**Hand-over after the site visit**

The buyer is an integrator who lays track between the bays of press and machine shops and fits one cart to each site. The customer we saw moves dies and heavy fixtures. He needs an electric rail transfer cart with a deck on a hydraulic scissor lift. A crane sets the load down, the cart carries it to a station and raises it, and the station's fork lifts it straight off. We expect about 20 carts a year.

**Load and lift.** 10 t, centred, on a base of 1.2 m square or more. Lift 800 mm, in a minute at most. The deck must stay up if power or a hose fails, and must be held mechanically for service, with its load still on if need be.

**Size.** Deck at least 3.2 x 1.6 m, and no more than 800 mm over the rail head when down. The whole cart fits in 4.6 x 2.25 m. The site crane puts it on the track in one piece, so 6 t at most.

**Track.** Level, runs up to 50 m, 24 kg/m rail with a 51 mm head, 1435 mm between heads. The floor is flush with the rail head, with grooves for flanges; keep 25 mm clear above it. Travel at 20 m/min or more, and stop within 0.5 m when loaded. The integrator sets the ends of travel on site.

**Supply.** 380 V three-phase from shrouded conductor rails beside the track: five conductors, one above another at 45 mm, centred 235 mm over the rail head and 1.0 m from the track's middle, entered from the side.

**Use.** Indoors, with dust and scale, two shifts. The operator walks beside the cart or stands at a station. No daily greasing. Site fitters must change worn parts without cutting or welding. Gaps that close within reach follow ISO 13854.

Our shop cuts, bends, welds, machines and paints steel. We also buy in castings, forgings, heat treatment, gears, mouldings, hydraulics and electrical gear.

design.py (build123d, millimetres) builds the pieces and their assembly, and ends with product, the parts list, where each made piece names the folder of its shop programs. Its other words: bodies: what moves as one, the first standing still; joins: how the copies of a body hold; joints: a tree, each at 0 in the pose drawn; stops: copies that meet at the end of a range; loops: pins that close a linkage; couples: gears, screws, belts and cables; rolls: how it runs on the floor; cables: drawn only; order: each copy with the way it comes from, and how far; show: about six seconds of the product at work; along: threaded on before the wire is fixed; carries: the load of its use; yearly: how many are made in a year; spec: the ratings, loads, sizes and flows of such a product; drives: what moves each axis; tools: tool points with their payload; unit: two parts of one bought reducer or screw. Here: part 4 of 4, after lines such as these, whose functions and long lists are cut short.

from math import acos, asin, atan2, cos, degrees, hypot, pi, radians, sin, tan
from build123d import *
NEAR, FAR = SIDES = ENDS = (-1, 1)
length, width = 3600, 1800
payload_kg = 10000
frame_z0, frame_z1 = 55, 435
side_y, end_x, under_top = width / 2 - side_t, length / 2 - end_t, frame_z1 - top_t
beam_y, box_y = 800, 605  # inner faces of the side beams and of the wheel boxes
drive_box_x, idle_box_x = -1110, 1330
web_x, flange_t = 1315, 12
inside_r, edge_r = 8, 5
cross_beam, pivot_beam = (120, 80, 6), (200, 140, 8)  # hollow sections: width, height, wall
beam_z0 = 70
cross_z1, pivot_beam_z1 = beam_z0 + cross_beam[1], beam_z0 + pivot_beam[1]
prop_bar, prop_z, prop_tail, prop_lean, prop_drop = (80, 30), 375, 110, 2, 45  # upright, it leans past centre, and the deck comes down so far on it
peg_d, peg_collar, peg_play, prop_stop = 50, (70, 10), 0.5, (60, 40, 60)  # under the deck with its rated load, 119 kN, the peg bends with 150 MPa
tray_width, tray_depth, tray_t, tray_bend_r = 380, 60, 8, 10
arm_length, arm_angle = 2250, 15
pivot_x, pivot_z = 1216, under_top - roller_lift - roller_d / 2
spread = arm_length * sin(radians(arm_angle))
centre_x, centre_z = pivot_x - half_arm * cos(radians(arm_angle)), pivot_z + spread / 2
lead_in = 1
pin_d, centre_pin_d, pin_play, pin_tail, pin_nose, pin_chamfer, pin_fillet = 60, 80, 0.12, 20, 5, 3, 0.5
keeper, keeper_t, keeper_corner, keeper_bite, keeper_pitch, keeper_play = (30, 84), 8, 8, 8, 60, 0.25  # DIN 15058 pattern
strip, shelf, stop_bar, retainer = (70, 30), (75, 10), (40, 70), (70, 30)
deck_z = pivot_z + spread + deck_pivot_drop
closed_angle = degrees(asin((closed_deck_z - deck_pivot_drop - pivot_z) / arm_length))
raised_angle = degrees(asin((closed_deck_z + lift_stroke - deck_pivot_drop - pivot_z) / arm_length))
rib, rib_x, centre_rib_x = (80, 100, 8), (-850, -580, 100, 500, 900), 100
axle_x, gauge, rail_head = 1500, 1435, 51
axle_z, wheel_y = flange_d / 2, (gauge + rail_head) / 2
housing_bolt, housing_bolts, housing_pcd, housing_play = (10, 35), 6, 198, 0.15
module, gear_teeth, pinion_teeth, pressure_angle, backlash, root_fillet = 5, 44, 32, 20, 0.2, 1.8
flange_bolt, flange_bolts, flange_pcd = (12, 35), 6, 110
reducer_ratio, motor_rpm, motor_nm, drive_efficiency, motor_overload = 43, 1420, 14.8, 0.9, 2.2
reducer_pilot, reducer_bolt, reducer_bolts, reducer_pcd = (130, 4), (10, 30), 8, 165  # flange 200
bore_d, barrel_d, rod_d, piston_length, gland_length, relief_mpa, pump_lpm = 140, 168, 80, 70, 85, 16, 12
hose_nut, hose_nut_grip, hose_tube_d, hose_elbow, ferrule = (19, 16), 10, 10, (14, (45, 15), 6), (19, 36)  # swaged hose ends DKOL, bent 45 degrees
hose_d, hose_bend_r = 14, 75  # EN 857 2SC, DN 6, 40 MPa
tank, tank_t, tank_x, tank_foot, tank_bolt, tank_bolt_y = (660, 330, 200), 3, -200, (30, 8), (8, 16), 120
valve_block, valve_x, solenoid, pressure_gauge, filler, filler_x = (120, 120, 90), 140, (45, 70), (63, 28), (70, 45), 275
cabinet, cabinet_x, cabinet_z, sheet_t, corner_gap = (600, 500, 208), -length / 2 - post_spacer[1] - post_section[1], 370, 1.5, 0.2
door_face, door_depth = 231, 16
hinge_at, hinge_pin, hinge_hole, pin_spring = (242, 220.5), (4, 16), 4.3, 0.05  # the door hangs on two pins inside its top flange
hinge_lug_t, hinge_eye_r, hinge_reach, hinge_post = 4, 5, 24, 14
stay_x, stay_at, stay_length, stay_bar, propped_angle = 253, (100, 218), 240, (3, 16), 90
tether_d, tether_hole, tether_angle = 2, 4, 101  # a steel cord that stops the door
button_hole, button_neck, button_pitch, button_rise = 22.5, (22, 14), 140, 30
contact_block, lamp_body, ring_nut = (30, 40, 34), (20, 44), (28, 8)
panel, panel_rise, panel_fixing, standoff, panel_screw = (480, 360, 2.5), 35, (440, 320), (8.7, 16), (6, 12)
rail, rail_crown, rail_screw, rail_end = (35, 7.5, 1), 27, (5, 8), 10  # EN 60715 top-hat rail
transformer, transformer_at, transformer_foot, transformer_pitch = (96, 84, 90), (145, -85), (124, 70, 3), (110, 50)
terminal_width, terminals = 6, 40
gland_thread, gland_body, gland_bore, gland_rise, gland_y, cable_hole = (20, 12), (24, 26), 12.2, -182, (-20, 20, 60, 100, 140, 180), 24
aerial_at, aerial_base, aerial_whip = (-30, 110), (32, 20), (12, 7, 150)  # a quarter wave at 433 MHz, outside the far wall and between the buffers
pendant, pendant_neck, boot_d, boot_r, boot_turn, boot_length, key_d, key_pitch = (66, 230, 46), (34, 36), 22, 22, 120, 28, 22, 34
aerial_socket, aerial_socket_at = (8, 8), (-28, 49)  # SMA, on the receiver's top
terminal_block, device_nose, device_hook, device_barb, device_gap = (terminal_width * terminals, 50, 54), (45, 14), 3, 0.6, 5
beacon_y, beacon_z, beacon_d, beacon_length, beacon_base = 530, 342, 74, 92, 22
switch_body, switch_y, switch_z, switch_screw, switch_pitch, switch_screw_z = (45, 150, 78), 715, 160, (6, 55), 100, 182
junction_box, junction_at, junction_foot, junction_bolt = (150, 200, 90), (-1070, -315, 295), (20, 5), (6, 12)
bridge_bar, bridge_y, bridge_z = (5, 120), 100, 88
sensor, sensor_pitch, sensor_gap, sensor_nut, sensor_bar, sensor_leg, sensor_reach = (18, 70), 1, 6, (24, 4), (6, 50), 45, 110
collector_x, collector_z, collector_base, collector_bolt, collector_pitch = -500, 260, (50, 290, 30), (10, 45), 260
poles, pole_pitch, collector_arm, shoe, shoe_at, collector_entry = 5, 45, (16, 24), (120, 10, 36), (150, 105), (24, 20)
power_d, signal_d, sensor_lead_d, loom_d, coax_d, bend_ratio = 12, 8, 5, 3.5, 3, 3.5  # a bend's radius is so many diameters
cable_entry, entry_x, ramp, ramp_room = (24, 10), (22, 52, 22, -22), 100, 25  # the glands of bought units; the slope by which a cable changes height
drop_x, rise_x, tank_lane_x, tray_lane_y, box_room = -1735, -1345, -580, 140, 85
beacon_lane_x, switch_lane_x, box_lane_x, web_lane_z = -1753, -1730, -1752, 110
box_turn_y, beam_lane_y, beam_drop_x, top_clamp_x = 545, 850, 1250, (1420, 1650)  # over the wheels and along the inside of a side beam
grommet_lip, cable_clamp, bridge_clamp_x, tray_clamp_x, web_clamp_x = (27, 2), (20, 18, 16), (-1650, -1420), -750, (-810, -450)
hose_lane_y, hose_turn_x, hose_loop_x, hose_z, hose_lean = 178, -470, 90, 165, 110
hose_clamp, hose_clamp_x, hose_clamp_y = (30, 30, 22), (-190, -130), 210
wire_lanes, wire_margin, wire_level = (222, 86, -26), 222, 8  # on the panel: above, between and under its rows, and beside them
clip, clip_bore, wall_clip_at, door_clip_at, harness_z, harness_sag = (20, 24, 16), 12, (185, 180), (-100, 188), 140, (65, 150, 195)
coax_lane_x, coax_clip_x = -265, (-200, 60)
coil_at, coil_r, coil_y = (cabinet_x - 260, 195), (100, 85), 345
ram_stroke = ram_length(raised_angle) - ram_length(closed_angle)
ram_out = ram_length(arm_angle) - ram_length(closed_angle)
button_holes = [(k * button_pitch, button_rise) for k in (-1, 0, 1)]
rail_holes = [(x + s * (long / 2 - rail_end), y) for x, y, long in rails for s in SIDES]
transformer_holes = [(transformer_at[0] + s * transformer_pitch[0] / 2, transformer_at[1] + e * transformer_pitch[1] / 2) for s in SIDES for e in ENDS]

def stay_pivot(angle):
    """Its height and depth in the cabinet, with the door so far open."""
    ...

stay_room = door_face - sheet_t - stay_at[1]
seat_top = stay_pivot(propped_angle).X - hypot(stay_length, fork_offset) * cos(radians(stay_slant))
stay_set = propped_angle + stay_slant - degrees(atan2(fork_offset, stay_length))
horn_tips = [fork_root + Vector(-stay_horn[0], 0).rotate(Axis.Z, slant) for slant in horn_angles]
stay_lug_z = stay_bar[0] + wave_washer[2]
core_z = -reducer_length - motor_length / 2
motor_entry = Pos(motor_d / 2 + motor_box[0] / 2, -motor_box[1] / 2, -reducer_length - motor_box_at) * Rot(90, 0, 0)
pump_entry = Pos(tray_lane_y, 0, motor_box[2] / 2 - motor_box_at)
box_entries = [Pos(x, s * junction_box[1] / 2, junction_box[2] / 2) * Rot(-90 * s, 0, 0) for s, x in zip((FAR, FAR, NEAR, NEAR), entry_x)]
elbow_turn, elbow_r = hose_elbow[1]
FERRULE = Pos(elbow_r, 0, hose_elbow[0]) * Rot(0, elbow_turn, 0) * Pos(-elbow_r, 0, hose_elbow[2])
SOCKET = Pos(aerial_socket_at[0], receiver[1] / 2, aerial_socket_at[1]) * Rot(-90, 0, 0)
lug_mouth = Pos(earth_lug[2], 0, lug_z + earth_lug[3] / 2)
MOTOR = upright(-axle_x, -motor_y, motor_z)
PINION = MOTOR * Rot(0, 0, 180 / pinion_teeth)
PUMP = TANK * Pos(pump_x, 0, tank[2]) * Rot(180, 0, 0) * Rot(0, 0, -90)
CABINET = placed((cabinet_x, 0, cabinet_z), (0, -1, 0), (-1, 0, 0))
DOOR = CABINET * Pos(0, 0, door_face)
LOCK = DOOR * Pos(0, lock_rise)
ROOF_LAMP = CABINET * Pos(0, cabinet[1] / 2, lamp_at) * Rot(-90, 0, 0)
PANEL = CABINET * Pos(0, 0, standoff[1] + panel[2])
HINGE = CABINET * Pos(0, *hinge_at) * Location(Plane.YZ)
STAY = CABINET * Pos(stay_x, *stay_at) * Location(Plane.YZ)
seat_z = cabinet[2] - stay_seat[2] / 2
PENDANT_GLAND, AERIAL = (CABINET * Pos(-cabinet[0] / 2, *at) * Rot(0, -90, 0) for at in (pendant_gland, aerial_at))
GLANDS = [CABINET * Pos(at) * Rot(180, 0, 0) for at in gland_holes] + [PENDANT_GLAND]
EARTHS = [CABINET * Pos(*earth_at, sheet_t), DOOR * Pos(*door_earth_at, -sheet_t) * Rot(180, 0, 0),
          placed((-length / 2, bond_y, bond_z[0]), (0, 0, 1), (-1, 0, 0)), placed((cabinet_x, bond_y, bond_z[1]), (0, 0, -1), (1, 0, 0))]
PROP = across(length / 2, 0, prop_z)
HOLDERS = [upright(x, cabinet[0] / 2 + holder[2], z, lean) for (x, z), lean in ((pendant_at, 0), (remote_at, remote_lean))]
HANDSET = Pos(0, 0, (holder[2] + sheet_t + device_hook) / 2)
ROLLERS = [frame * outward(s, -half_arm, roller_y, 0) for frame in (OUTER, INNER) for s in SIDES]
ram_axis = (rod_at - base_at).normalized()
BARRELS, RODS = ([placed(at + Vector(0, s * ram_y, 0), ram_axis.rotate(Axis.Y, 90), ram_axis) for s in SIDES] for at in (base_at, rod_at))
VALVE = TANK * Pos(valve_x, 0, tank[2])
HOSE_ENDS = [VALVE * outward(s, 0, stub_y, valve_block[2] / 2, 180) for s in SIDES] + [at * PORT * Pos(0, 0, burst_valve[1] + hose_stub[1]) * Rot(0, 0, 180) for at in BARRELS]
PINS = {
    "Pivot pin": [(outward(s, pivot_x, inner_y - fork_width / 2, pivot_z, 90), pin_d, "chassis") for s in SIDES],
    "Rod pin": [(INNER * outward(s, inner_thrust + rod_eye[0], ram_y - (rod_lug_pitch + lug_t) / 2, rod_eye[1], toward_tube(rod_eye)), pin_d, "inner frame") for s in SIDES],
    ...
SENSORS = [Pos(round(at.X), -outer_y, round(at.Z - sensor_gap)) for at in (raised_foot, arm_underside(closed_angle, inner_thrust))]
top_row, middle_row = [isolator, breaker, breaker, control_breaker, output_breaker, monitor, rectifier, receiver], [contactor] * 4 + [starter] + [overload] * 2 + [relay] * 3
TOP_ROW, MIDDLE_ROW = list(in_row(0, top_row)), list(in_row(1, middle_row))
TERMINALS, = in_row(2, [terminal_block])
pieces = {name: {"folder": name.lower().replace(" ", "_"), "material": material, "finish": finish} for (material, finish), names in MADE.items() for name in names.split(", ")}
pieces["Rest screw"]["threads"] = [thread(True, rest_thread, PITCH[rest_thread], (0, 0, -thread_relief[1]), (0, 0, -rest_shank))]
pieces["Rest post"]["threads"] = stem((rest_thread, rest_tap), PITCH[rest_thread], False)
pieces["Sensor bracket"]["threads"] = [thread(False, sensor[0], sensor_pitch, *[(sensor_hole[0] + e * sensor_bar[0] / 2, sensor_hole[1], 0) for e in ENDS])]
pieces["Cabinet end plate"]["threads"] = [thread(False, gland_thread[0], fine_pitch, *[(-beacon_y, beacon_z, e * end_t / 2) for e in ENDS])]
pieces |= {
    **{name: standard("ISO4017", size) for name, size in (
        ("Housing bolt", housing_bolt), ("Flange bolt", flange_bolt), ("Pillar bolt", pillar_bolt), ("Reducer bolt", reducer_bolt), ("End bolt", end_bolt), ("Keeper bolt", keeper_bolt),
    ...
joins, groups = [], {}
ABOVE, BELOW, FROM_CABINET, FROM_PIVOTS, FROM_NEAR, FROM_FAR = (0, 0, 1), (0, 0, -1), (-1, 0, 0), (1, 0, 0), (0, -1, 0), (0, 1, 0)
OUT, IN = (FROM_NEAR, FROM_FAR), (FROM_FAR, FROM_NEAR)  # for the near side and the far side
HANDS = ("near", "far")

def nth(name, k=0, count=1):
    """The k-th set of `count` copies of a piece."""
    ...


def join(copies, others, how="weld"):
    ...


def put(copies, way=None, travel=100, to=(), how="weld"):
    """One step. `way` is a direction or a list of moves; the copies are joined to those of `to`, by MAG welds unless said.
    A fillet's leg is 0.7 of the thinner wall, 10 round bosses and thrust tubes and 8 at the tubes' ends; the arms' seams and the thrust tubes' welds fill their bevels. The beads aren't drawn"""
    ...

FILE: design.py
def group(name, *steps):
    groups[name] = [copy for step in steps for item in step.get("put", ()) for copy in (groups[item[1:]] if item[0] == "@" else [item])]
    return {"group": name, "steps": list(steps)}


def move(way, travel):
    return list(Vector(way) * travel)


def axis(place, which):
    return tuple((place * Pos(which)).position - place.position)


side_plates = ["Side plate-1", "Collector side plate-1"]


def side_beam(k):
    plate, (web, top, sole, shelf_bar) = side_plates[k:k + 1], (nth(name, k) for name in ("Side web", "Side top", "Side flange", "Track shelf"))
    covers = nth("Drive box cover", k) + nth("Idle box cover", k)
    drive_wall, clamps = nth("Drive box plate", k), nth("Cable clamp", 7, 2) if k else nth("Cable clamp", 5, 2) + nth("Cable clamp", 6, 2)
    fittings = [put(nth("Collector bracket"), OUT[k], 300, plate)] if k else [put(nth("Motor pillar", 0, 4), IN[k], 150, drive_wall), put(nth("Sensor bracket", 0, 2), IN[k], 300, web)]
    join(drive_wall, covers[:1])
    join(nth("Idle box plate", k), covers[1:])
    return group(f"{HANDS[k]} beam", put(plate), put(nth("Outer housing", k, 2), OUT[k], 80, plate), put(nth("Lifting lug", k, 2), OUT[k], 50, plate),
                 put(sole, IN[k], 100, plate), put(shelf_bar, IN[k], 100, plate), put(nth("Track stop", k, 2), IN[k], 100, plate + shelf_bar),
                 put(web, IN[k], 100, sole + shelf_bar), put(top, ABOVE, 50, plate + web + nth("Track stop", k, 2)), put(clamps, BELOW, 30, top),
                 put(covers, IN[k], 200, top), put(drive_wall + nth("Idle box plate", k), IN[k], 50, top), *fittings)


def chassis_weldment():
    crosses, pivot, cabinet_end, far_end = nth("Cross beam", 0, 2), nth("Pivot beam"), nth("Cabinet end plate"), nth("End plate")
    drive_walls, idle_walls, skin = nth("Drive box plate", 0, 2), nth("Idle box plate", 0, 2), side_plates + nth("Side top", 0, 2)
    join(crosses + pivot, nth("Side web", 0, 2))
    join(crosses[:1] + nth("End beam"), drive_walls)
    join(pivot + nth("End beam", 1), idle_walls)
    yield from (side_beam(0), side_beam(1), put(["@near beam"]), put(crosses + pivot + nth("End beam", 0, 2), FROM_FAR, 400), put(["@far beam"], FROM_FAR, 400))
    yield put(cabinet_end, FROM_CABINET, 100, skin + drive_walls + nth("Drive box cover", 0, 2) + nth("End beam"))
    yield put(far_end, FROM_PIVOTS, 100, skin + idle_walls + nth("Idle box cover", 0, 2) + nth("End beam", 1))
    yield put(nth("Pivot lug", 0, 4) + nth("Rest post", 0, 2), ABOVE, 500, pivot)
    yield put(nth("Tray"), ABOVE, 500, crosses)
    yield put(nth("Hose floor", 0, 2), BELOW, 50, crosses)
    yield from (put(nth("Hose clamp", k, 2), ABOVE, 30, nth("Hose floor", k)) for k in (0, 1))
    yield put(nth("Prop peg"), FROM_PIVOTS, 120, far_end + nth("End beam", 1))
    yield put(nth("Prop stop") + nth("Buffer pad", 0, 2), FROM_PIVOTS, 50, far_end)
    yield put(nth("Box stand"), ABOVE, 400, crosses[:1])
    yield put(nth("Cable bridge"), BELOW, 200, cabinet_end + crosses[:1])
    yield put(nth("Rest block", 0, 2), ABOVE, 50, nth("End beam") + cabinet_end)
    yield put(nth("Cable clamp", 0, 6), ABOVE, 30, nth("Cable bridge"))
    yield put(nth("Cable clamp", 3, 2), ABOVE, 30, nth("Tray"))
    yield put(nth("Cable clamp", 4, 2), FROM_FAR, 30, nth("Side web"))
    yield put(nth("Earth stud", 2), FROM_CABINET, 30, cabinet_end)
    yield put(nth("Buffer post", 0, 2) + nth("Post spacer", 0, 2) + nth("Lamp guard"), FROM_CABINET, 100, cabinet_end)
    for k in (0, 1):
        yield put(nth("Buffer plate", k), FROM_CABINET, 50, nth("Buffer post", k))
        yield put(nth("Cabinet post", k), FROM_CABINET, 300, nth("Post spacer", k))


def wheel_set(k, driven):
    """The wheel is lifted into its box, and its axle is drawn in from inboard by an M24 bar and a hollow jack, against a sleeve on the outer bearing's inner ring: 130 kN, 210 at the tightest fit.
    The outer rings are a push fit, and lie between the two housings' shoulders."""
    n = 2 * k + (not driven)
    name, shaft = f"{HANDS[k]} {'drive' if driven else 'idle'} axle", nth("Drive axle" if driven else "Idle axle", k)
    outer_inner, outer_outer, inner_inner, inner_outer = (nth(f"Bearing {ring} ring", n + place) for place in (0, 4) for ring in ("inner", "outer"))
    outer, inner = nth("Outer housing", n), nth("Inner housing", n)
    join(shaft, outer_inner + inner_inner + nth("Wheel", n), "press")
    yield put(outer_inner + outer_outer, [move(IN[k], 70), move(BELOW, 250)])
    yield put(nth("Axle spacer", n), [move(IN[k], 30), move(BELOW, 250)])
    yield put(nth("Wheel", n), BELOW, 350)
    yield group(name, put(shaft), put(nth("Wheel key", n), FROM_PIVOTS, 50, shaft, "press"), put(inner_inner + inner_outer, IN[k], 200))
    yield put([f"@{name}"], [move(IN[k], 330), move(ABOVE, 400)])
    yield from (put(ring, [move(IN[k], 200), move(ABOVE, 500)]) for ring in (nth("Housing shim", n), inner))
    yield put(nth("Housing bolt", n, housing_bolts), IN[k], 60)
    yield put(nth("Lip seal", k) if driven else nth("End cover", 4 + k), IN[k], 120, inner, "press")
    yield put(nth("End cover", n), OUT[k], 30, outer, "press")
    groups[name] = shaft + nth("Wheel key", n) + nth("Wheel", n) + nth("Axle spacer", n) + outer_inner + inner_inner


gear_motor = [f"{name}-1" for name in ("Reducer case", "Output shaft", "Motor frame", "Motor stator", "Motor rotor", "Brake magnet", "Brake disc", "Motor fan", "Fan cowl")]


def travel_drive():
    for k, hub in enumerate(("Axle gear", "Drive hub")):
        yield put(nth("Gear key", k), FROM_PIVOTS, 40, nth("Drive axle", k), "press")
        yield put(nth(hub), [move(IN[k], 130), move(ABOVE, 500)])
    yield group("torque tube", put(nth("Torque tube")), *[put(nth("Tube flange", k), OUT[k], 30, nth("Torque tube")) for k in (0, 1)])
    yield put(["@torque tube"], ABOVE, 500)
    for half, way in enumerate((ABOVE, BELOW, BELOW, ABOVE)):
        yield put(nth("Flange bolt", half, flange_bolts // 2), [move(IN[half // 2], 60), move(way, 400)])
    yield group("gear motor", put(nth("Motor plate")), put(nth("Gear guard"), FROM_NEAR, 30, nth("Motor plate")), put(gear_motor, FROM_FAR, 150),
                put(nth("Reducer bolt", 0, reducer_bolts), FROM_NEAR, 130), put(nth("Pinion key"), axis(PINION, (1, 0, 0)), 30, nth("Output shaft"), "press"),
                put(nth("Pinion"), FROM_NEAR, 110), put(nth("End washer"), FROM_NEAR, 30), put(nth("End bolt"), FROM_NEAR, 50))
    yield put(["@gear motor"], ABOVE, 400)
    yield from (put(nth(name, 0, 4), FROM_FAR, 60) for name in ("Pillar washer", "Pillar bolt"))


def track(n):
    """The wear strip goes in through the roller's window: n is 0 and 1 in the chassis, 2 and 3 in the deck."""
    yield put(nth("Wear strip", n), [move(ABOVE if n < 2 else BELOW, 2 * strip[1]), move(IN[n % 2], 120)])
    yield from (put(nth(name, n, 2), IN[n % 2], 50) for name in ("Strip washer", "Strip screw"))


def fit_roller(n, way, travel=100):
    """The lower rollers are laid in their tracks before the scissor; the upper ones are held against their bosses."""
    race, cap = nth("Roller race", n), nth("Roller cap", n)
    pinned["inner frame" if n > 1 else "outer frame"] += race + cap
    yield group(f"roller set {n + 1}", put(nth("Roller", n) + race), put(cap, OUT[n % 2], 40, race, "press"))
    yield put([f"@roller set {n + 1}"], way, travel)


def pin_roller(n, travel, way_out=()):
    """The pin goes in with its dowels, then the screw through it, and a plug shuts its bore."""
    axle_pin, dowels, inboard = nth("Upper roller pin" if n > 1 else "Lower roller pin", n % 2), nth("Roller dowel", n, 2), [move(IN[n % 2], travel), *way_out]
    pinned["inner frame" if n > 1 else "outer frame"] += axle_pin + dowels + nth("Roller screw", n) + nth("Pin plug", n)
    yield group(f"roller pin {n + 1}", put(axle_pin), put(dowels, OUT[n % 2], 30, axle_pin, "press"))
    yield from (put([f"@roller pin {n + 1}"], inboard), put(nth("Roller screw", n), inboard), put(nth("Pin plug", n), IN[n % 2], 30, axle_pin, "press"))


pin_copies = [(f"{name}-{k + 1}", *pin) for name, pins in PINS.items() for k, pin in enumerate(pins)]
pinned = {body: [] for *_, body in pin_copies}


def fit_pins(name, numbers, travel, headed=False, way_out=()):
    """Each pin goes in from its keeper's side, or from its head's; the keeper slides into its slot and is bolted."""
    for n, (copy, place, _, body) in enumerate(pin_copies):
        if copy in [f"{name}-{k}" for k in numbers]:
            pinned[body] += [copy, *nth("Keeper", n), *nth("Keeper bolt", n, 2)]
            yield put([copy], axis(place, (0, 0, 1 if headed else -1)), travel)
            yield put(nth("Keeper", n), [move(axis(place, (1, 0, 0)), 2 * keeper_bite), move(axis(place, (0, 0, -1)), 2 * pin_tail), *way_out])
            yield put(nth("Keeper bolt", n, 2), [move(axis(place, (0, 0, -1)), 2 * pin_tail), *way_out])


def arm(kind, k):
    n = k + 2 * (kind == "Inner")
    cheeks, rim_bars = nth(f"{kind} cheek", k, 2), nth("Foot rim", n) + nth("Tip rim", n)
    bosses = nth("Pivot boss", n) + nth(f"{kind} centre boss", k) + nth("Upper roller boss" if kind == "Inner" else "Lower roller boss", k)
    return group(f"{HANDS[k]} {kind.lower()} arm", put(cheeks[:1]), put(rim_bars[:1], FROM_NEAR, 100, cheeks[:1]), put(rim_bars[1:], FROM_NEAR, 100, cheeks[:1] + rim_bars[:1]),
                 put(cheeks[1:], FROM_NEAR, 50, rim_bars), put(bosses, IN[k], 300, cheeks))


def scissor_frame(kind, lug):
    """The thrust tube runs through both arms and is welded to all four cheeks; the doublers cover its ends."""
    tube, tie_tube, first = nth(f"{kind} thrust tube"), nth(f"{kind} tie"), 2 * (kind == "Inner")
    join(tube, nth(f"{kind} cheek", 0, 4))
    join(tie_tube, [f"{kind} cheek-1", f"{kind} cheek-4"])
    lugs = [put([f"{lug}-{2 * k + n}"], OUT[k], 700, tube) for k in (0, 1) for n in (1, 2)]
    doublers = [put(nth("Doubler", first + k), OUT[k], 50, [f"{kind} cheek-{2 + k}"]) for k in (0, 1)]
    pressed = [put([f"Pivot bush-{2 * n + e + 1}"], (FROM_FAR, FROM_NEAR)[e], 60, nth("Pivot boss", n), "press") for n in (first, first + 1) for e in (0, 1)]
    pressed += [put(nth("Tube plug", first + k), OUT[k], 30, nth("Doubler", first + k), "press") for k in (0, 1)]
    for k in (0, 1) if kind == "Outer" else ():
        join(nth("Centre bush", k), nth("Outer centre boss", k), "press")
        pressed += [put(nth("Centre bush", k) + nth("Centre ball", k), IN[k], 80)]
    return group(f"{kind.lower()} frame", arm(kind, 0), arm(kind, 1), put(tube), *lugs, put([f"@near {kind.lower()} arm"], FROM_NEAR, 150), put(tie_tube, FROM_FAR, 1500),
                 put([f"@far {kind.lower()} arm"], FROM_FAR, 150), *doublers, *pressed)


def scissor():
    return group("scissor", scissor_frame("Outer", "Base lug"), scissor_frame("Inner", "Rod lug"), put(["@outer frame"]), put(["@inner frame"], [move(FROM_CABINET, 400), move(ABOVE, 1000)]),
                 put(nth("Centre spacer", 0, 2), ABOVE, 250), *fit_pins("Centre pin", (1, 2), 300, True),
                 *[put([f"{name}-{k}" for name in ("Cylinder barrel", "Piston rod", "Base ball", "Rod ball")], tuple(-ram_axis), 1000) for k in (1, 2)],
                 put(nth("Base spacer", 0, 4), tuple(-ram_axis), 200), put(nth("Rod spacer", 0, 4), ABOVE, 200),
                 *fit_pins("Base pin", (1, 2), 330), *fit_pins("Rod pin", (1, 2), 220), *[put(copies, axis(BARRELS[0], (1, 0, 0)), 100) for copies in (nth("Burst valve", 0, 2), nth("Hose end", 1, 2))])


def deck():
    """The deck is welded upside down on its plate."""
    plate, skirts, ends, mains, runners = nth("Deck plate"), nth("Side skirt", 0, 2), nth("End skirt", 0, 2), nth("Main rib", 0, 2), nth("Runner", 0, 2)
    steps = [put(plate), put(skirts, BELOW, 100, plate), put(ends + mains, BELOW, 300, plate + skirts), put(runners, BELOW, 300, plate + mains),
             put(nth("Rib", 0, len(rib_x)), BELOW, 300, plate + runners), put(nth("Deck lug", 0, 4), BELOW, 300, plate), put(nth("Prop rib"), BELOW, 300, plate + ends[1:] + mains[1:])]
    for k in (0, 1):
        skirt, web, shelf_bar = skirts[k:k + 1], nth("Deck web", k), nth("Track shelf", 2 + k)
        steps += [put(shelf_bar, BELOW, 300, plate + skirt), put(nth("Track stop", 2 + k, 2), BELOW, 300, skirt + shelf_bar), put(web, BELOW, 300, plate + mains[:1]),
                  put(nth("Short rib", k), BELOW, 300, plate + web + runners[k:k + 1]), put(nth("Long flange", k), BELOW, 50, skirt + web + ends[1:]),
                  put(nth("Short flange", k), BELOW, 50, skirt + ends[:1]), put(nth("Lifting lug", 2 + k, 2), OUT[k], 50, skirt), put(nth("End flange", k), BELOW, 50, ends[k:k + 1])]
    return group("deck", *steps, put(nth("Prop seat"), FROM_PIVOTS, 50, ends[1:]), *track(2), *track(3))


switchgear = [["Isolator-1", "Motor breaker-1", "Motor breaker-2", "Control breaker-1", "Output breaker-1", "Phase monitor-1", "Brake rectifier-1", "Radio receiver-1"],
              nth("Contactor", 0, 4) + nth("Soft starter") + nth("Overload relay", 0, 2) + nth("Control relay", 0, 3), nth("Terminal strip")]


def earth_point(n, way, travel):
    return [put(nth(name, n), way, travel) for name in ("Earth washer", "Earth lug", "Earth nut")]


def control_cabinet():
    box, door, rail_bars = nth("Cabinet"), nth("Door"), nth("Rail", 0, 2) + nth("Short rail")
    yield from (put(nth("Grommet", 0, len(gland_y)), FROM_CABINET, 30), put(nth("Beam grommet"), BELOW, 20), *earth_point(2, FROM_CABINET, 30))
    # Standoffs and clinch nuts hold by the sheet's metal, which pressing drives into their grooves
    yield group("cabinet", put(box), put(nth("Earth stud"), FROM_CABINET, 250, box), put(nth("Earth stud", 3), FROM_PIVOTS, 30, box), put(nth("Stay seat", 0, 2), FROM_CABINET, 50, box),
                put(nth("Cabinet rim"), FROM_CABINET, 50, box + nth("Stay seat", 0, 2)), put(nth("Cabinet lip") + nth("Hinge lug", 0, 2), FROM_CABINET, 50, nth("Cabinet rim")),
                put(nth("Holder", 0, 2), FROM_FAR, 50, box), put(nth("Standoff", 0, 4), FROM_PIVOTS, 30, box, "press"),
                put(nth("Gland", 0, len(gland_y)), FROM_PIVOTS, 30), put(nth("Gland nut", 0, len(gland_y)), FROM_CABINET, 250), put(nth("Gland", len(gland_y)) + nth("Aerial"), FROM_FAR, 30),
                put(nth("Gland nut", len(gland_y)) + nth("Gland nut", len(GLANDS)), [move(FROM_NEAR, 70), move(FROM_CABINET, 200)]), put(nth("Power lamp"), ABOVE, 60),
                put(nth("Ring nut", 1), [move(BELOW, 50), move(FROM_CABINET, 100)]), *earth_point(0, FROM_CABINET, 250), *earth_point(3, FROM_PIVOTS, 30),
                put(nth("Harness clip", 0, 3), [move(BELOW, 40), move(FROM_CABINET, 100)], to=box, how="glue"))
    yield put(["@cabinet"], FROM_CABINET, 400)
    yield from (put(nth(name, 0, 4), FROM_CABINET, 260) for name in ("Sealing washer", "Cabinet bolt"))
    yield put(["Cabinet nut-1", "Cabinet nut-3"], [move(FROM_PIVOTS, 20), move(BELOW, 70)])
    yield put(["Cabinet nut-2", "Cabinet nut-4"], FROM_PIVOTS, 50)
    yield group("panel", put(nth("Panel")), put(nth("Clinch nut", 0, len(rail_holes + transformer_holes)), FROM_PIVOTS, 20, nth("Panel"), "press"),
                put(rail_bars + nth("Transformer"), FROM_CABINET, 50), put(nth("Rail screw", 0, len(rail_holes + transformer_holes)), FROM_CABINET, 110),
                *[put(row, FROM_CABINET, 50, [bar], "snap") for row, bar in zip(switchgear, rail_bars)])
    yield put(["@panel"], [move(FROM_CABINET, 20), move(BELOW, 30), move(FROM_CABINET, 250)])
    yield put(nth("Panel screw", 0, 4), FROM_CABINET, 250)
    yield group("door", put(door), put(nth("Earth stud", 1) + nth("Stay lug", 0, 2), FROM_PIVOTS, 40, door), put(nth("Stay washer"), FROM_PIVOTS, 30), put(nth("Door stay"), FROM_PIVOTS, 30),
                put(nth("Stay bolt"), FROM_FAR, 30), put(nth("Stay nut"), [move(FROM_NEAR, 12), move(FROM_PIVOTS, 30)]),
                put(nth("Door gasket") + nth("Harness clip", 3), FROM_PIVOTS, 40, door, "glue"),
                *earth_point(1, FROM_PIVOTS, 40), put(nth("Legend plate", 0, 3), FROM_CABINET, 30, door, "glue"),
                put(["Stop button-1", "Selector-1", "Start button-1"], FROM_CABINET, 40), put(nth("Contact block", 0, 2) + nth("Selector block"), FROM_PIVOTS, 40),
                put(["Lock body-1", "Lock handle-1"], FROM_CABINET, 50), put(nth("Ring nut"), FROM_PIVOTS, 50), *[put(nth(name), FROM_PIVOTS, 40) for name in ("Lock cam", "Cam washer", "Cam screw")])
    yield put(["@door"], [move(ABOVE, 19), move(FROM_CABINET, 100)])
    yield from (put(nth("Hinge pin", k), IN[k], 30, nth("Hinge lug", k), "press") for k in (0, 1))
    yield put(["Pendant-1", "Pendant boot-1"], ABOVE, 350)
    yield put(nth("Remote"), axis(HOLDERS[1], (0, 1, 0)), 250)
    join(nth("Pendant"), nth("Holder"), "rests")
    join(nth("Remote"), nth("Holder", 1), "rests")


under_deck = [move(BELOW, 200), move(FROM_PIVOTS, 700)]
order = [
    *chassis_weldment(),
    *[put(nth("Box grommet", k), IN[k], 40) for k in (0, 1)],
    *[step for k, way in enumerate((FROM_PIVOTS, FROM_CABINET)) for step in (put(nth("Switch body", k) + nth("Switch lever", k), BELOW, 150), put(nth("Switch screw", k, 2), way, 80))],
    *[step for k in (0, 1) for driven in (True, False) for step in wheel_set(k, driven)],
    *travel_drive(),
    put(["Oil tank-1", "Pump motor-1", "Gear pump-1", "Valve block-1"], ABOVE, 450), put(nth("Tank bolt", 0, 4), ABOVE, 400), *[put(nth("Hose end", k), OUT[k], 30) for k in (0, 1)],
    put(nth("Junction box") + nth("Lift sensor", 0, 2), ABOVE, 300), put(nth("Junction bolt", 0, 2) + nth("Sensor nut", 0, 2), ABOVE, 300),
    *[put(copies, FROM_PIVOTS, 50) for copies in (nth("Service prop"), nth("Prop shim"), nth("End washer", 1), nth("End bolt", 1))],
    *[step for k in (0, 1) for step in (group(f"rest {k + 1}", put(nth("Rest screw", k)), put(nth("Rest nut", k), BELOW, 90)), put([f"@rest {k + 1}"], ABOVE, 100))],
    *track(0), *track(1), *[step for k in (0, 1) for step in fit_roller(k, [move(IN[k], 130), move(ABOVE, 250)])],
    scissor(), put(["@scissor"], ABOVE, 800), put(nth("Pivot shim", 1, 4), ABOVE, 200), *fit_pins("Pivot pin", (1, 2), 240),
    *[step for k in (0, 1) for step in (*pin_roller(k, 240, [move(ABOVE, 300), move(FROM_CABINET, 300)]), *fit_roller(2 + k, OUT[k]), *pin_roller(2 + k, 380))],
    deck(), put(["@deck"], ABOVE, 300), put(nth("Pivot shim", 0, 4), under_deck), *fit_pins("Deck pin", (1, 2), 310, True, under_deck),
    put(nth("Retainer", 0, 2), BELOW, 100), put(nth("Retainer bolt", 0, 4), BELOW, 100),
    put(nth("Buffer", 0, 2), FROM_CABINET, 50), put(nth("Buffer", 1, 2), FROM_PIVOTS, 50), put(nth("Beacon"), [move(FROM_CABINET, 13), move(FROM_FAR, 100), move(FROM_CABINET, 150)]),
    put(nth("Collector"), FROM_FAR, 250), put(nth("Collector bolt", 0, 2), FROM_FAR, 120),
    *control_cabinet(),
]

latch, stay, balls = ["Lock handle-1", "Lock cam-1", "Cam washer-1", "Cam screw-1"], nth("Door stay"), nth("Centre ball", 0, 2)
bodies = {
    "chassis": nth("Side plate"),
    "drive axle": groups["near drive axle"] + groups["far drive axle"] + groups["torque tube"] + nth("Gear key", 0, 2) + nth("Flange bolt", 0, 2 * flange_bolts) + ["Axle gear-1", "Drive hub-1"],
    **{f"{hand} idler": groups[f"{hand} idle axle"] for hand in HANDS},
    "pinion": ["Output shaft-1", "Pinion-1", "Pinion key-1", "End washer-1", "End bolt-1"],
    "rotor": ["Motor rotor-1", "Brake disc-1", "Motor fan-1"],
    "inner frame": groups["inner frame"] + pinned["inner frame"] + balls + nth("Centre spacer", 0, 2) + nth("Rod ball", 0, 2) + nth("Rod spacer", 0, 4),
    "outer frame": [copy for copy in groups["outer frame"] if copy not in balls] + pinned["outer frame"] + nth("Base ball", 0, 2) + nth("Base spacer", 0, 4),
    "prop": nth("Service prop"),
    "deck": groups["deck"] + pinned["deck"] + nth("Pivot shim", 0, 4) + nth("Retainer", 0, 2) + nth("Retainer bolt", 0, 4),
    **{f"roller {n + 1}": nth("Roller", n) for n in range(4)},
    **{f"{hand} barrel": nth("Cylinder barrel", k) + nth("Burst valve", k) + nth("Hose end", 2 + k) for k, hand in enumerate(HANDS)},
    **{f"{hand} rod": nth("Piston rod", k) for k, hand in enumerate(HANDS)},
    "door": [copy for copy in groups["door"] if copy not in latch + stay],
    "latch": latch,
    "stay": stay,
}


# ---------------------------------------------------------------- Motion

def hinge(name, on, moves, at, about=FROM_FAR, **more):
    return {"name": name, "type": "hinge", "on": on, "moves": moves, "at": list(at), "axis": list(about), **more}


swing = [closed_angle - arm_angle, raised_angle - arm_angle]
ram_range = [-ram_out, ram_stroke - ram_out]
total_ratio = reducer_ratio * gear_teeth / pinion_teeth
ram_newtons = relief_mpa * pi * bore_d ** 2 / 4
flange_edge = (cabinet[1] / 2 - sheet_t - hinge_at[0], hinge_at[1] - door_face + door_depth)
door_swing = 180 - degrees(asin(hinge_eye_r / hypot(*flange_edge)) + atan2(flange_edge[1], flange_edge[0]))
stay_swing = [degrees((stay_room - horn_tips[1].Y) / horn_tips[1].X), stay_set]
joints = [
    hinge("travel", "chassis", "drive axle", (-axle_x, 0, axle_z)),
    *[hinge(f"{hand} idler", "chassis", f"{hand} idler", (axle_x, s * wheel_y, axle_z)) for s, hand in zip(SIDES, HANDS)],
    hinge("pinion", "chassis", "pinion", MOTOR.position),
    hinge("rotor", "chassis", "rotor", (MOTOR * Pos(0, 0, core_z)).position),
    hinge("fixed pivot", "chassis", "inner frame", (pivot_x, 0, pivot_z), range=swing),
    hinge("centre pivot", "inner frame", "outer frame", (centre_x, 0, centre_z), FROM_NEAR, range=[2 * angle for angle in swing]),
    hinge("deck pivot", "outer frame", "deck", (pivot_x, 0, pivot_z + spread), range=swing),
    *[hinge(f"roller {n + 1}", "outer frame" if n < 2 else "inner frame", f"roller {n + 1}", at.position) for n, at in enumerate(ROLLERS)],
    *[hinge(f"{hand} base pin", "outer frame", f"{hand} barrel", at.position) for hand, at in zip(HANDS, BARRELS)],
    *[{"name": f"{hand} ram", "type": "slide", "on": f"{hand} barrel", "moves": f"{hand} rod", "at": list(at.position), "axis": list(ram_axis), "range": ram_range} for hand, at in zip(HANDS, BARRELS)],
    hinge("prop", "chassis", "prop", (PROP * Pos(0, 0, peg_collar[1] + prop_bar[1] / 2)).position, FROM_PIVOTS, range=[0, 90 + prop_lean], after={"near ram": ram_range[1]}, holds_by="hand"),
    hinge("latch", "door", "latch", LOCK.position, FROM_CABINET, range=[0, 90], holds_by=["Lock body-1", "Lock handle-1"]),
    # Open, the door stands on its stay; its tether is taut 3 degrees before the flange would meet the hinge lugs
    hinge("door", "chassis", "door", HINGE.position, range=[0, door_swing], after={"latch": 90}, holds_by="hand"),
    hinge("stay", "door", "stay", STAY.position, FROM_NEAR, range=stay_swing, after={"latch": 90, "door": door_swing}, holds_by=["Stay washer-1", "Door stay-1"]),
]
loops = [
    *[{"between": ["chassis" if n < 2 else "deck", f"roller {n + 1}"], "type": "slot", "at": list(at.position), "axis": [0, 1, 0], "along": [1, 0, 0]} for n, at in enumerate(ROLLERS)],
    *[{"between": [f"{hand} rod", "inner frame"], "at": list(at.position), "axis": [0, 1, 0]} for hand, at in zip(HANDS, RODS)],
]

# ---------------------------------------------------------------- Cables and hoses

def laid(body, d, corners, place=Pos(), bend_r=None):
    """Points along a run from corner to corner, with each corner rounded."""
    corners = [(place * Pos(corner)).position for corner in corners]
    legs = [(b - a).normalized() for a, b in zip(corners, corners[1:])]
    points = [(corners[0], legs[0])]
    for corner, before, after in zip(corners[1:], legs, legs[1:]):
        half, radius = radians(before.get_angle(after)) / 2, bend_r or bend_ratio * d
        points += [(corner - before * radius * tan(half), before), (corner + (after - before).normalized() * radius * (1 / cos(half) - 1), (before + after).normalized()),
                   (corner + after * radius * tan(half), after)]
    return [[body, [round(v, 3) for v in at], [round(v, 4) for v in heading]] for at, heading in points + [(corners[-1], legs[-1])]]


def cable(d, *corners, finish="black rubber", place=Pos(), bend_r=None):
    return {"d": d, "finish": finish, "through": laid("chassis", d, corners, place, bend_r)}


strip_x, _, strip_z = (TERMINALS * Pos(0, -terminal_block[1] / 2, terminal_block[2] - device_nose[1] - power_d / 2)).position
entry_z, box_z = cabinet_z + gland_rise, junction_at[2] + junction_box[2] / 2
bridge_top, tray_top = (z + cable_clamp[2] / 2 for z in (bridge_z + bridge_bar[0] / 2, beam_z0 + tray_t))
beam_top, lid_top = (z + power_d / 2 for z in (cross_z1, beam_z0 + tray_t + tank[2]))
beam_x0, beam_x1 = drive_box_x - ramp_room, drive_box_x + cross_beam[0] + ramp_room
motor_socket, pump_socket, *box_sockets = ((at * Pos(0, 0, cable_entry[1])).position for at in [MOTOR * motor_entry, PUMP * pump_entry] + [Pos(junction_at) * at for at in box_entries])
valve_at = (VALVE * Pos(0, 0, valve_block[2] / 2)).position


def from_strip(n):
    """From the terminal strip down to the n-th gland, and out through it and the end plate."""
    return (strip_x, gland_y[n], strip_z), (strip_x, gland_y[n], entry_z)


def on_bridge(n):
    return *from_strip(n), (drop_x, gland_y[n], entry_z), (drop_x, gland_y[n], bridge_top)


def over_beam(n):
    return *on_bridge(n), (beam_x0 - ramp, gland_y[n], bridge_top), (beam_x0, gland_y[n], beam_top)


def along_tray(y):
    """From the first cross beam down into the tray, and up on the tank's lid."""
    return (beam_x1, y, beam_top), (beam_x1 + ramp, y, tray_top), (tank_lane_x, y, tray_top), (tank_lane_x, y, lid_top)


def up_to_box(n, z=beam_top):
    """From the first cross beam up to one of the junction box's glands."""
    x, y, _ = box_sockets[n]
    y += box_room if y > junction_at[1] else -box_room
    return (x, y, z), (x, y, box_z), box_sockets[n]


top_lane_z = under_top - cable_clamp[2] / 2


def to_wheel_box(n, s):
    """From the n-th gland along the end plate, and through the wall of a wheel box."""
    return *from_strip(n), (switch_lane_x, gland_y[n], entry_z), (switch_lane_x, s * box_turn_y, entry_z), (box_lane_x, s * (box_y - cable_clamp[0] / 2), entry_z)


def supply_cable():
    """It stays inside the chassis: over the far wheel, along the floor of the side beam under the track, and into the collector's back."""
    lane, floor = beam_lane_y - ramp_room, frame_z0 + flange_t + power_d / 2
    return cable(power_d, *to_wheel_box(5, FAR), (box_lane_x, beam_lane_y - ramp, entry_z), (box_lane_x, beam_lane_y - ramp, top_lane_z - ramp), (box_lane_x, beam_lane_y, top_lane_z),
                 (-beam_drop_x, beam_lane_y, top_lane_z), (-beam_drop_x, lane, floor), (collector_x, lane, floor), (collector_x, lane, collector_z), (collector_x, width / 2 - collector_entry[1], collector_z))


def valve_lead():
    x, y = valve_at.X + valve_block[0] / 2 + solenoid[1] / 4, -tray_lane_y
    return cable(signal_d, box_sockets[1], (box_sockets[1].X, y, box_z), (box_sockets[1].X, y, beam_top), *along_tray(y), (x, y, lid_top), (x, y / 2, valve_at.Z), (x, -solenoid[0] / 2, valve_at.Z))


def switch_lead():
    return cable(signal_d, *to_wheel_box(1, NEAR), (box_lane_x, switch_body[1] / 2 - switch_y, entry_z))


def switch_link():
    """From the first limit switch over its wheel, along the floor of the side beam, and over the idler to the second."""
    x, floor = end_x - switch_body[0] / 2, frame_z0 + flange_t + signal_d / 2
    half = [(x, -switch_y, switch_z + switch_body[2] / 2), (x, -switch_y, top_lane_z - ramp), (x, -beam_lane_y, top_lane_z), (beam_drop_x, -beam_lane_y, top_lane_z), (beam_drop_x, -beam_lane_y, floor)]
    return cable(signal_d, *[(-x, y, z) for x, y, z in half], *half[::-1])


def sensor_lead(n):
    x, y, z = SENSORS[n].position - Vector(0, 0, sensor[1])
    lane, low, high = cable_clamp[2] / 2 - beam_y, web_lane_z + (0.5 - n) * clip_bore / 2, beam_top + n * power_d
    return cable(sensor_lead_d, (x, y, z), (x, y, low), (x, lane, low), (beam_x1 + ramp, lane, low), (beam_x1, lane, high), (box_sockets[2 + n].X, lane, high), *up_to_box(2 + n, high))


def hose(k):
    """From ferrule to ferrule: along the tank and down to two clamps on the hose floor. There its leaning U-turn rolls 160 with the barrel; the turn is drawn at one place"""
    s, (first, last) = SIDES[k], (HOSE_ENDS[n] * FERRULE * Pos(0, 0, ferrule[1]) for n in (k, 2 + k))
    y, lane, low = s * hose_lane_y, s * hose_clamp_y, beam_z0 + hose_clamp[2] / 2
    run_out = first * Pos(0, 0, abs(y - first.position.Y) / cos(radians(elbow_turn)))
    top = Vector(hose_loop_x, lane + s * hose_lean, low + hose_lean)
    run = cable(hose_d, first.position, run_out.position, (hose_turn_x, y, valve_at.Z), (hose_turn_x, y, hose_z), (hose_turn_x + ramp, lane, hose_z),
                (hose_clamp_x[0] - 2 * hose_clamp[0], lane, low), (hose_loop_x, lane, low), top, top - Vector(hose_bend_r + edge_r, 0, 0), bend_r=hose_bend_r)
    run["through"] += laid(f"{HANDS[k]} barrel", hose_d, [(0, 0, hose_d), (0, 0, 0)], last)
    return run


def aerial_lead():
    """From the aerial's stem up the far wall, through two clips under the roof, and down to the receiver's socket."""
    (y, z), roof_y = aerial_at, cabinet[1] / 2 - sheet_t - clip[2] / 2
    end = (CABINET.inverse() * TOP_ROW[7] * SOCKET * Pos(0, 0, aerial_socket[1])).position
    return cable(coax_d, (gland_thread[1] - cabinet[0] / 2, y, z), (coax_lane_x, y, z), (coax_lane_x, roof_y, z), (end.X, roof_y, z), (end.X, roof_y, end.Z), end, place=CABINET)


def pendant_lead():
    """From the pendant's boot down beside the cabinet, twice round, and in through the far wall."""
    tip = HOLDERS[0] * HANDSET * Pos(-boot_r, pendant[1]) * Rot(0, 0, boot_turn) * Pos(boot_r, boot_length)
    x, y, z = (tip * Pos(0, 2.5 * power_d)).position
    run = cable(power_d, tip.position, (x, y, z), (x + power_d, y, z - ramp), finish="#c8c8c4 plastic")
    for quarter in range(7):
        turn, radius = radians(90 * quarter), coil_r[quarter >= 4]
        at = (coil_at[0] + coil_r[0] - radius + radius * cos(turn), coil_y + quarter * power_d / 3, coil_at[1] - radius * sin(turn))
        run["through"].append(["chassis", [round(v, 1) for v in at], [round(-sin(turn)), 0, round(-cos(turn))]])
    x, _, z = PENDANT_GLAND.position
    top, out_y, in_y = coil_at[1] + coil_r[1], coil_y + 3 * power_d, sum(gland_y[-2:]) / 2
    run["through"] += laid("chassis", power_d, [(coil_at[0] + coil_r[0] - coil_r[1], out_y, top), (x, out_y, top), (x, out_y, z), (x, in_y, z), (strip_x, in_y, strip_z)])
    return run


# The groups of the terminal strip, by the cable or lead that ends on each
STRIP = ("earth", "supply", "pump", "motor", "brake", "valve", "top sensor", "bottom sensor", "pendant keys", "pendant stop", "selector", "bridge", "limits", "beacon")
# The switchgear that is wired: each device's place, its size, and its row on the panel
DEVICES = {
    **{name: (at, size, 0) for name, at, size in zip(("Q1", "Q2", "Q3", "Q4", "Q5", "phase", "rectifier", "radio"), TOP_ROW, top_row)},
    **{name: (at, size, 1) for name, at, size in zip(("K1", "K2", "K3", "K4", "U1", "F2", "F3", "K5", "K6", "K7"), MIDDLE_ROW, middle_row)},
    **{f"X {name}": (TERMINALS * Pos((k + 0.5 - len(STRIP) / 2) * terminal_block[0] / len(STRIP), 0), terminal_block, 2) for k, name in enumerate(STRIP)},
    "T1": (PANEL * Pos(transformer_at), transformer, 2),
}
TOP, FOOT, LOOM, EARTH = 1, -1, "#22304a plastic", "#7ab030 plastic"
block_z = -sheet_t - button_neck[1] - contact_block[2] / 2


def terminal(name, end, level):
    """Where a loom leaves a device, in the cabinet, and the lane that it joins there."""
    at, size, row = DEVICES[name]
    x, y, _ = (CABINET.inverse() * at).position
    return (x, y + end * size[1] / 2, standoff[1] + panel[2] + rail[1] + wire_level + level * loom_d), wire_lanes[row + (end == FOOT)]


def loom(level, first, second):
    ((x0, y0, z), lane0), ((x1, y1, _), lane1) = terminal(*first, level), terminal(*second, level)
    margin = wire_margin if x0 + x1 > 0 else -wire_margin
    detour = [(margin, lane0, z), (margin, lane1, z)] if lane0 != lane1 else []
    corners = [(x0, lane0, z), *detour, (x1, lane1, z)] if detour or abs(x0 - x1) > 2 * bend_ratio * loom_d else []
    return cable(loom_d, (x0, y0, z), *corners, (x1 if corners else x0, y1, z), finish=LOOM, place=CABINET)


def door_lead(n, source, on_door, finish=LOOM):
    """Five leads go in a round bundle through a clip under the roof, hang along the hinge, and go through a clip on the door."""
    (x, y, z), lane = terminal(*source, 7)
    up, out, _ = Vector(loom_d / 2 / sin(pi / 5), 0).rotate(Axis.Z, n * 360 / 5)
    roof_y, behind, side = cabinet[1] / 2 - sheet_t - clip[2] / 2 + up, out - sheet_t - clip[2] / 2, wall_clip_at[0] + 2 * clip[0]
    run = cable(loom_d, (x, y, z), (x, lane, z), (x, lane, harness_z + out), (side, lane + ramp, harness_z + out), (side, roof_y, wall_clip_at[1] + out),
                (wall_clip_at[0] - clip[0], roof_y, wall_clip_at[1] + out), finish=finish, place=CABINET)
    run["through"] += laid("chassis", loom_d, [Vector(harness_sag) + Vector(e * loom_d, up, out) for e in (1, -1)], CABINET)
    turn = door_clip_at[0] - 2 * clip[0] - n * loom_d
    run["through"] += laid("door", loom_d, [(door_clip_at[0] + clip[0], door_clip_at[1] + up, behind), (turn, door_clip_at[1] + up, behind), *on_door(turn, behind)], DOOR)
    return run


def to_button(n, x):
    y, lane = button_rise + contact_block[1] / 2, wire_lanes[1] + n * loom_d
    return lambda turn, _: [(turn, lane, block_z), (x, lane, block_z), (x, y, block_z)] if n else [(x, lane, block_z), (x, y, block_z)]


def to_door_stud(turn, _):
    x, y, z = (DOOR.inverse() * EARTHS[1] * lug_mouth).position
    return [(turn, y, z), (x, y, z)]


def button_link():
    """The stop loop's wire from the stop button to the start button."""
    (x0, _), _, (x1, _), y = *button_holes, button_rise - contact_block[1] / 2
    corners = [(x, y - drop, block_z) for x, drop in ((x0, 0), (x0, clip[0]), (x1, clip[0]), (x1, 0))]
    return {"d": loom_d, "finish": LOOM, "through": laid("door", loom_d, corners, DOOR)}


def lamp_lead(s):
    (x, y, z), _ = terminal("radio" if s > 0 else "Q5", TOP, 7)
    end = (CABINET.inverse() * ROOF_LAMP * Pos(s * lamp_body[0] / 2, 0, block_z)).position
    side = x if s > 0 else end.X - 2 * clip[0]
    return cable(loom_d, (x, y, z), (x, end.Y, z), (side, end.Y, end.Z), end, finish=LOOM, place=CABINET)


def earth_lead():
    x, y, z = (CABINET.inverse() * TERMINALS * Pos(terminal_width * (5 - terminals / 2), -terminal_block[1] / 2, wire_level)).position
    end = (CABINET.inverse() * EARTHS[0] * lug_mouth).position
    return cable(loom_d, (x, y, z), (x, y - ramp / 2, z), (x, end.Y, end.Z), end, finish=EARTH, place=CABINET)


def door_tether():
    """It hangs in a loop between the far seat and the far lug."""
    x, eye, radius = -stay_x - stay_lug_z, stay_at[0] - stay_bar[1] / 2, (stay_at[1] - seat_z) / 2
    taut = (stay_pivot(tether_angle) - Vector(seat_top, seat_z)).length - stay_bar[1] / 2
    foot = (seat_top + eye + (pi - 2) * radius - taut) / 2
    run = cable(tether_d, (x, seat_top, seat_z), (x, foot, seat_z), (x, foot, stay_at[1]), (x, foot + 2 * radius, stay_at[1]), finish="zinc steel", place=CABINET, bend_r=radius - lead_in)
    run["through"] += laid("door", tether_d, [(x, eye - clip[0], stay_at[1]), (x, eye, stay_at[1])], CABINET)
    return run


def bonding_lead():
    start, end = ((at * lug_mouth).position for at in EARTHS[2:])
    return cable(loom_d, start, start + Vector(0, 0, clip[0]), end - Vector(0, 0, 2 * clip[0]), end, finish=EARTH)


# Rails:  380 V 3~ with earth, 25 A: shrouded conductor rail, collector, supply cable (4 x 2.5), strip X, main breaker Q1, main contactor K1.
#         36 V AC, 5.5 A: transformer T1, between breakers Q4 and Q5. Ahead of K1 it feeds only the stop loop, the radio's own supply and the lamp;
#         keys, coils, sensors, beacon and lowering valve are fed through a contact of K1. Its return is earthed, and runs in every 36 V loom and cable.
#         170 V DC, 1 A: the brake's rectifier, on the switched side of K2 and K3, so the brake closes whenever both are open.
# Earth: two shoes of the collector, strip X, the cabinet's stud, the door's and, from the cabinet's back, the chassis; each motor's is in its cable.
# Travel motor, 5 A (15 A on the ramp): Q2, reversing contactors K2 and K3, soft starter U1, overload F2; its cable (7 x 1.5) carries the brake's coil too.
# The ramp and the brake's 10 Nm keep the pull under the 3.5 kN that the empty cart's driven wheels pass; loaded, it stops in 0.25 m, or 0.33 with the brake's delay.
# Pump motor, 8.8 A (55 A at start): Q3, contactor K4, overload F3, pump cable (4 x 2.5).
# Lowering valve, 36 V 0.8 A: K1 and relay K5 in series, control cable (7 x 1) to the junction box, valve lead.
# Lift sensors, 36 V: their leads, the junction box, the control cable, relays K6 (top, drops K4) and K7 (bottom, allows K2 and K3).
# Limit switches, one at each end: switch lead (4 x 1) and link; each opens the coil of the contactor that drives toward it.
# Beacon, 36 V: its own lead, from contacts of K2, K3, K4 and K5.
# Stop loop, 36 V: the pendant's button (pendant lead, 8 x 1), the radio's stop relay, the phase monitor and the door's button, in series with the start button,
# which K1 bridges, and K1's coil. When it opens, both motors lose their supply, the brake closes and the lowering valve shuts. Every move lasts only while its key is held.
# Selector: one contact feeds the pendant's keys and one the radio's. The third is shut at "pendant" and bridges the radio's stop relay,
# so that the pendant drives, lifts and lowers with the transmitter off, flat or out of range. The pendant's and the door's stop buttons work in both positions.
# Radio, 433 MHz: the aerial outside the steel cabinet, and its coaxial lead to the receiver.
# In the cabinet, the cores that run between two devices are drawn as one loom
WIRING = [
    # 380 V: main, travel motor and brake, pump motor, control
    (("X supply", TOP), ("Q1", TOP)), (("Q1", FOOT), ("K1", TOP)), (("K1", FOOT), ("Q2", TOP)), (("Q2", TOP), ("Q3", TOP)),
    (("Q2", FOOT), ("K2", TOP)), (("K2", TOP), ("K3", TOP)), (("K2", FOOT), ("K3", FOOT)), (("K3", FOOT), ("U1", TOP)), (("U1", FOOT), ("F2", TOP)), (("F2", FOOT), ("X motor", TOP)),
    (("K3", FOOT), ("rectifier", FOOT)), (("rectifier", TOP), ("X brake", TOP)),
    (("Q3", FOOT), ("K4", TOP)), (("K4", FOOT), ("F3", TOP)), (("F3", FOOT), ("X pump", TOP)),
    (("Q1", FOOT), ("Q4", FOOT)), (("Q4", TOP), ("phase", TOP)), (("Q4", TOP), ("T1", TOP)),
    # 36 V ahead of K1: the radio's supply, and the stop loop, which goes on from the phase monitor by DOOR_LEADS
    (("T1", TOP), ("Q5", FOOT)), (("Q5", TOP), ("radio", TOP)), (("Q5", TOP), ("X pendant stop", TOP)), (("X pendant stop", TOP), ("radio", FOOT)), (("radio", FOOT), ("phase", FOOT)),
    # From both sides of the radio's stop relay to the selector's contact that bridges it
    (("X pendant stop", TOP), ("X bridge", TOP)), (("X bridge", TOP), ("phase", FOOT)),
    # 36 V through K1: to the selector and from it to the keys of pendant or radio, to the sensors, and to the valve
    (("Q5", TOP), ("K1", TOP)), (("K1", FOOT), ("X selector", TOP)), (("X selector", TOP), ("X pendant keys", TOP)), (("X selector", TOP), ("radio", FOOT)),
    (("K1", FOOT), ("X top sensor", TOP)), (("X top sensor", TOP), ("K6", FOOT)), (("K1", FOOT), ("X bottom sensor", TOP)), (("X bottom sensor", TOP), ("K7", FOOT)),
    (("K1", FOOT), ("K5", TOP)), (("K5", FOOT), ("X valve", TOP)),
    # The keys, with the radio's relays in parallel: down, up, and both ways of travel, whose coils are interlocked by the loom from K2 to K3
    (("radio", FOOT), ("X pendant keys", TOP)), (("X pendant keys", TOP), ("K5", FOOT)),
    (("X pendant keys", TOP), ("K6", TOP)), (("K6", TOP), ("F3", TOP)), (("F3", TOP), ("K4", TOP)),
    (("X pendant keys", TOP), ("K7", TOP)), (("K7", TOP), ("F2", TOP)), (("F2", FOOT), ("X limits", TOP)), (("X limits", TOP), ("K2", FOOT)), (("X limits", TOP), ("K3", FOOT)),
    # The beacon: one contact each of K2 to K5, in parallel
    (("K1", FOOT), ("K2", FOOT)), (("K3", FOOT), ("K4", FOOT)), (("K4", FOOT), ("K5", FOOT)), (("K5", FOOT), ("X beacon", TOP)),
]
# Each lead to the door, and where it ends: the stop button, the selector's key contacts (3 cores), its bridging contact (2 cores), and the start button (K1's coil and its holding contact)
DOOR_LEADS = ((("phase", FOOT), -button_pitch), (("X selector", TOP), -contact_block[0] / 4), (("X bridge", TOP), contact_block[0] / 3), (("K1", TOP), button_pitch))
cables = [
    supply_cable(),
    cable(power_d, *over_beam(4), *along_tray(tray_lane_y), (pump_socket.X, tray_lane_y, lid_top), pump_socket),
    cable(power_d, *on_bridge(3), (rise_x, gland_y[3], bridge_top), (rise_x, gland_y[3], motor_socket.Z - ramp), motor_socket - Vector(0, 0, ramp), motor_socket),
    cable(power_d, *over_beam(2), (box_sockets[0].X, gland_y[2], beam_top), *up_to_box(0)),
    cable(signal_d, *from_strip(0), (beacon_lane_x, gland_y[0], entry_z), (beacon_lane_x, -beacon_y, entry_z), (beacon_lane_x, -beacon_y, beacon_z), (-end_x, -beacon_y, beacon_z)),
    valve_lead(), switch_lead(), switch_link(), sensor_lead(0), sensor_lead(1), pendant_lead(),
    hose(0), hose(1), aerial_lead(),
    *[loom(k % 7, *ends) for k, ends in enumerate(WIRING)],
    *[door_lead(n, source, to_button(n, x)) for n, (source, x) in enumerate(DOOR_LEADS)], button_link(), *[lamp_lead(s) for s in SIDES],
    earth_lead(), door_lead(len(DOOR_LEADS), ("X earth", TOP), to_door_stud, EARTH), bonding_lead(), door_tether(),
]

product = {
    "name": "10T scissor lift transfer cart",
    "yearly": 20,
    "pieces": pieces,
    "bodies": bodies,
    "joins": joins,
    "joints": joints,
    "loops": loops,
    "stops": [{"joint": "near ram", "at": ram_range[0], "between": ["Main rib-2", "Rest screw-1"]},
              *[{"joint": f"{hand} ram", "at": ram_range[1], "between": nth("Piston rod", k) + nth("Cylinder barrel", k)} for k, hand in enumerate(HANDS)],
              *[{"joint": "prop", "at": at, "between": ["Service prop-1", "Prop stop-1"]} for at in (0, 90 + prop_lean)],
              {"joint": "stay", "at": stay_set, "between": ["Door stay-1", "Door-1"]}],
    "couples": [{"follows": "pinion", "drive": "travel", "ratio": -gear_teeth / pinion_teeth, "between": ["Pinion-1", "Axle gear-1"]},
                {"follows": "rotor", "drive": "pinion", "ratio": -reducer_ratio, "between": ["Motor rotor-1", "Output shaft-1"], "unit": True}],
    "drives": [{"joint": "travel", "by": ["Motor stator-1", "Motor rotor-1"], "rated": round(motor_nm * total_ratio * drive_efficiency),
                "peak": round(motor_nm * motor_overload * total_ratio * drive_efficiency), "speed": round(6 * motor_rpm / total_ratio), "brake": True},
               # One pump feeds both rams; their force is that at the relief valve's setting, and their brake is the check and lowering valves
               *[{"joint": f"{hand} ram", "by": nth("Cylinder barrel", k) + nth("Piston rod", k), "rated": round(ram_newtons), "peak": round(ram_newtons),
                  "speed": round(pump_lpm * 1e6 / 60 / (pi * bore_d ** 2 / 2), 1), "brake": True} for k, hand in enumerate(HANDS)]],
    "tools": [{"on": "Deck plate-1", "at": [0, 0, deck_z], "payload_kg": payload_kg}],
    "rolls": {"along": [1, 0, 0], "wheels": [["travel", "Wheel-1"], ["near idler", "Wheel-2"], ["travel", "Wheel-3"], ["far idler", "Wheel-4"]], "driven_by": "travel"},
    "cables": cables,
    "order": order,
    "carries": [{"on": ["Deck plate-1"], "newtons": round(payload_kg * 9.81)}],
    "spec": {"grams": 5200000, "volts": 380, "watts": 4000},
    "show": [{"move": {"near ram": ram_range[0]}, "seconds": 1.2}, {"move": {"travel": 360}, "seconds": 1.8},
             {"move": {"near ram": ram_range[1]}, "seconds": 2}, {"move": {"near ram": 0}, "seconds": 1.2}],
}
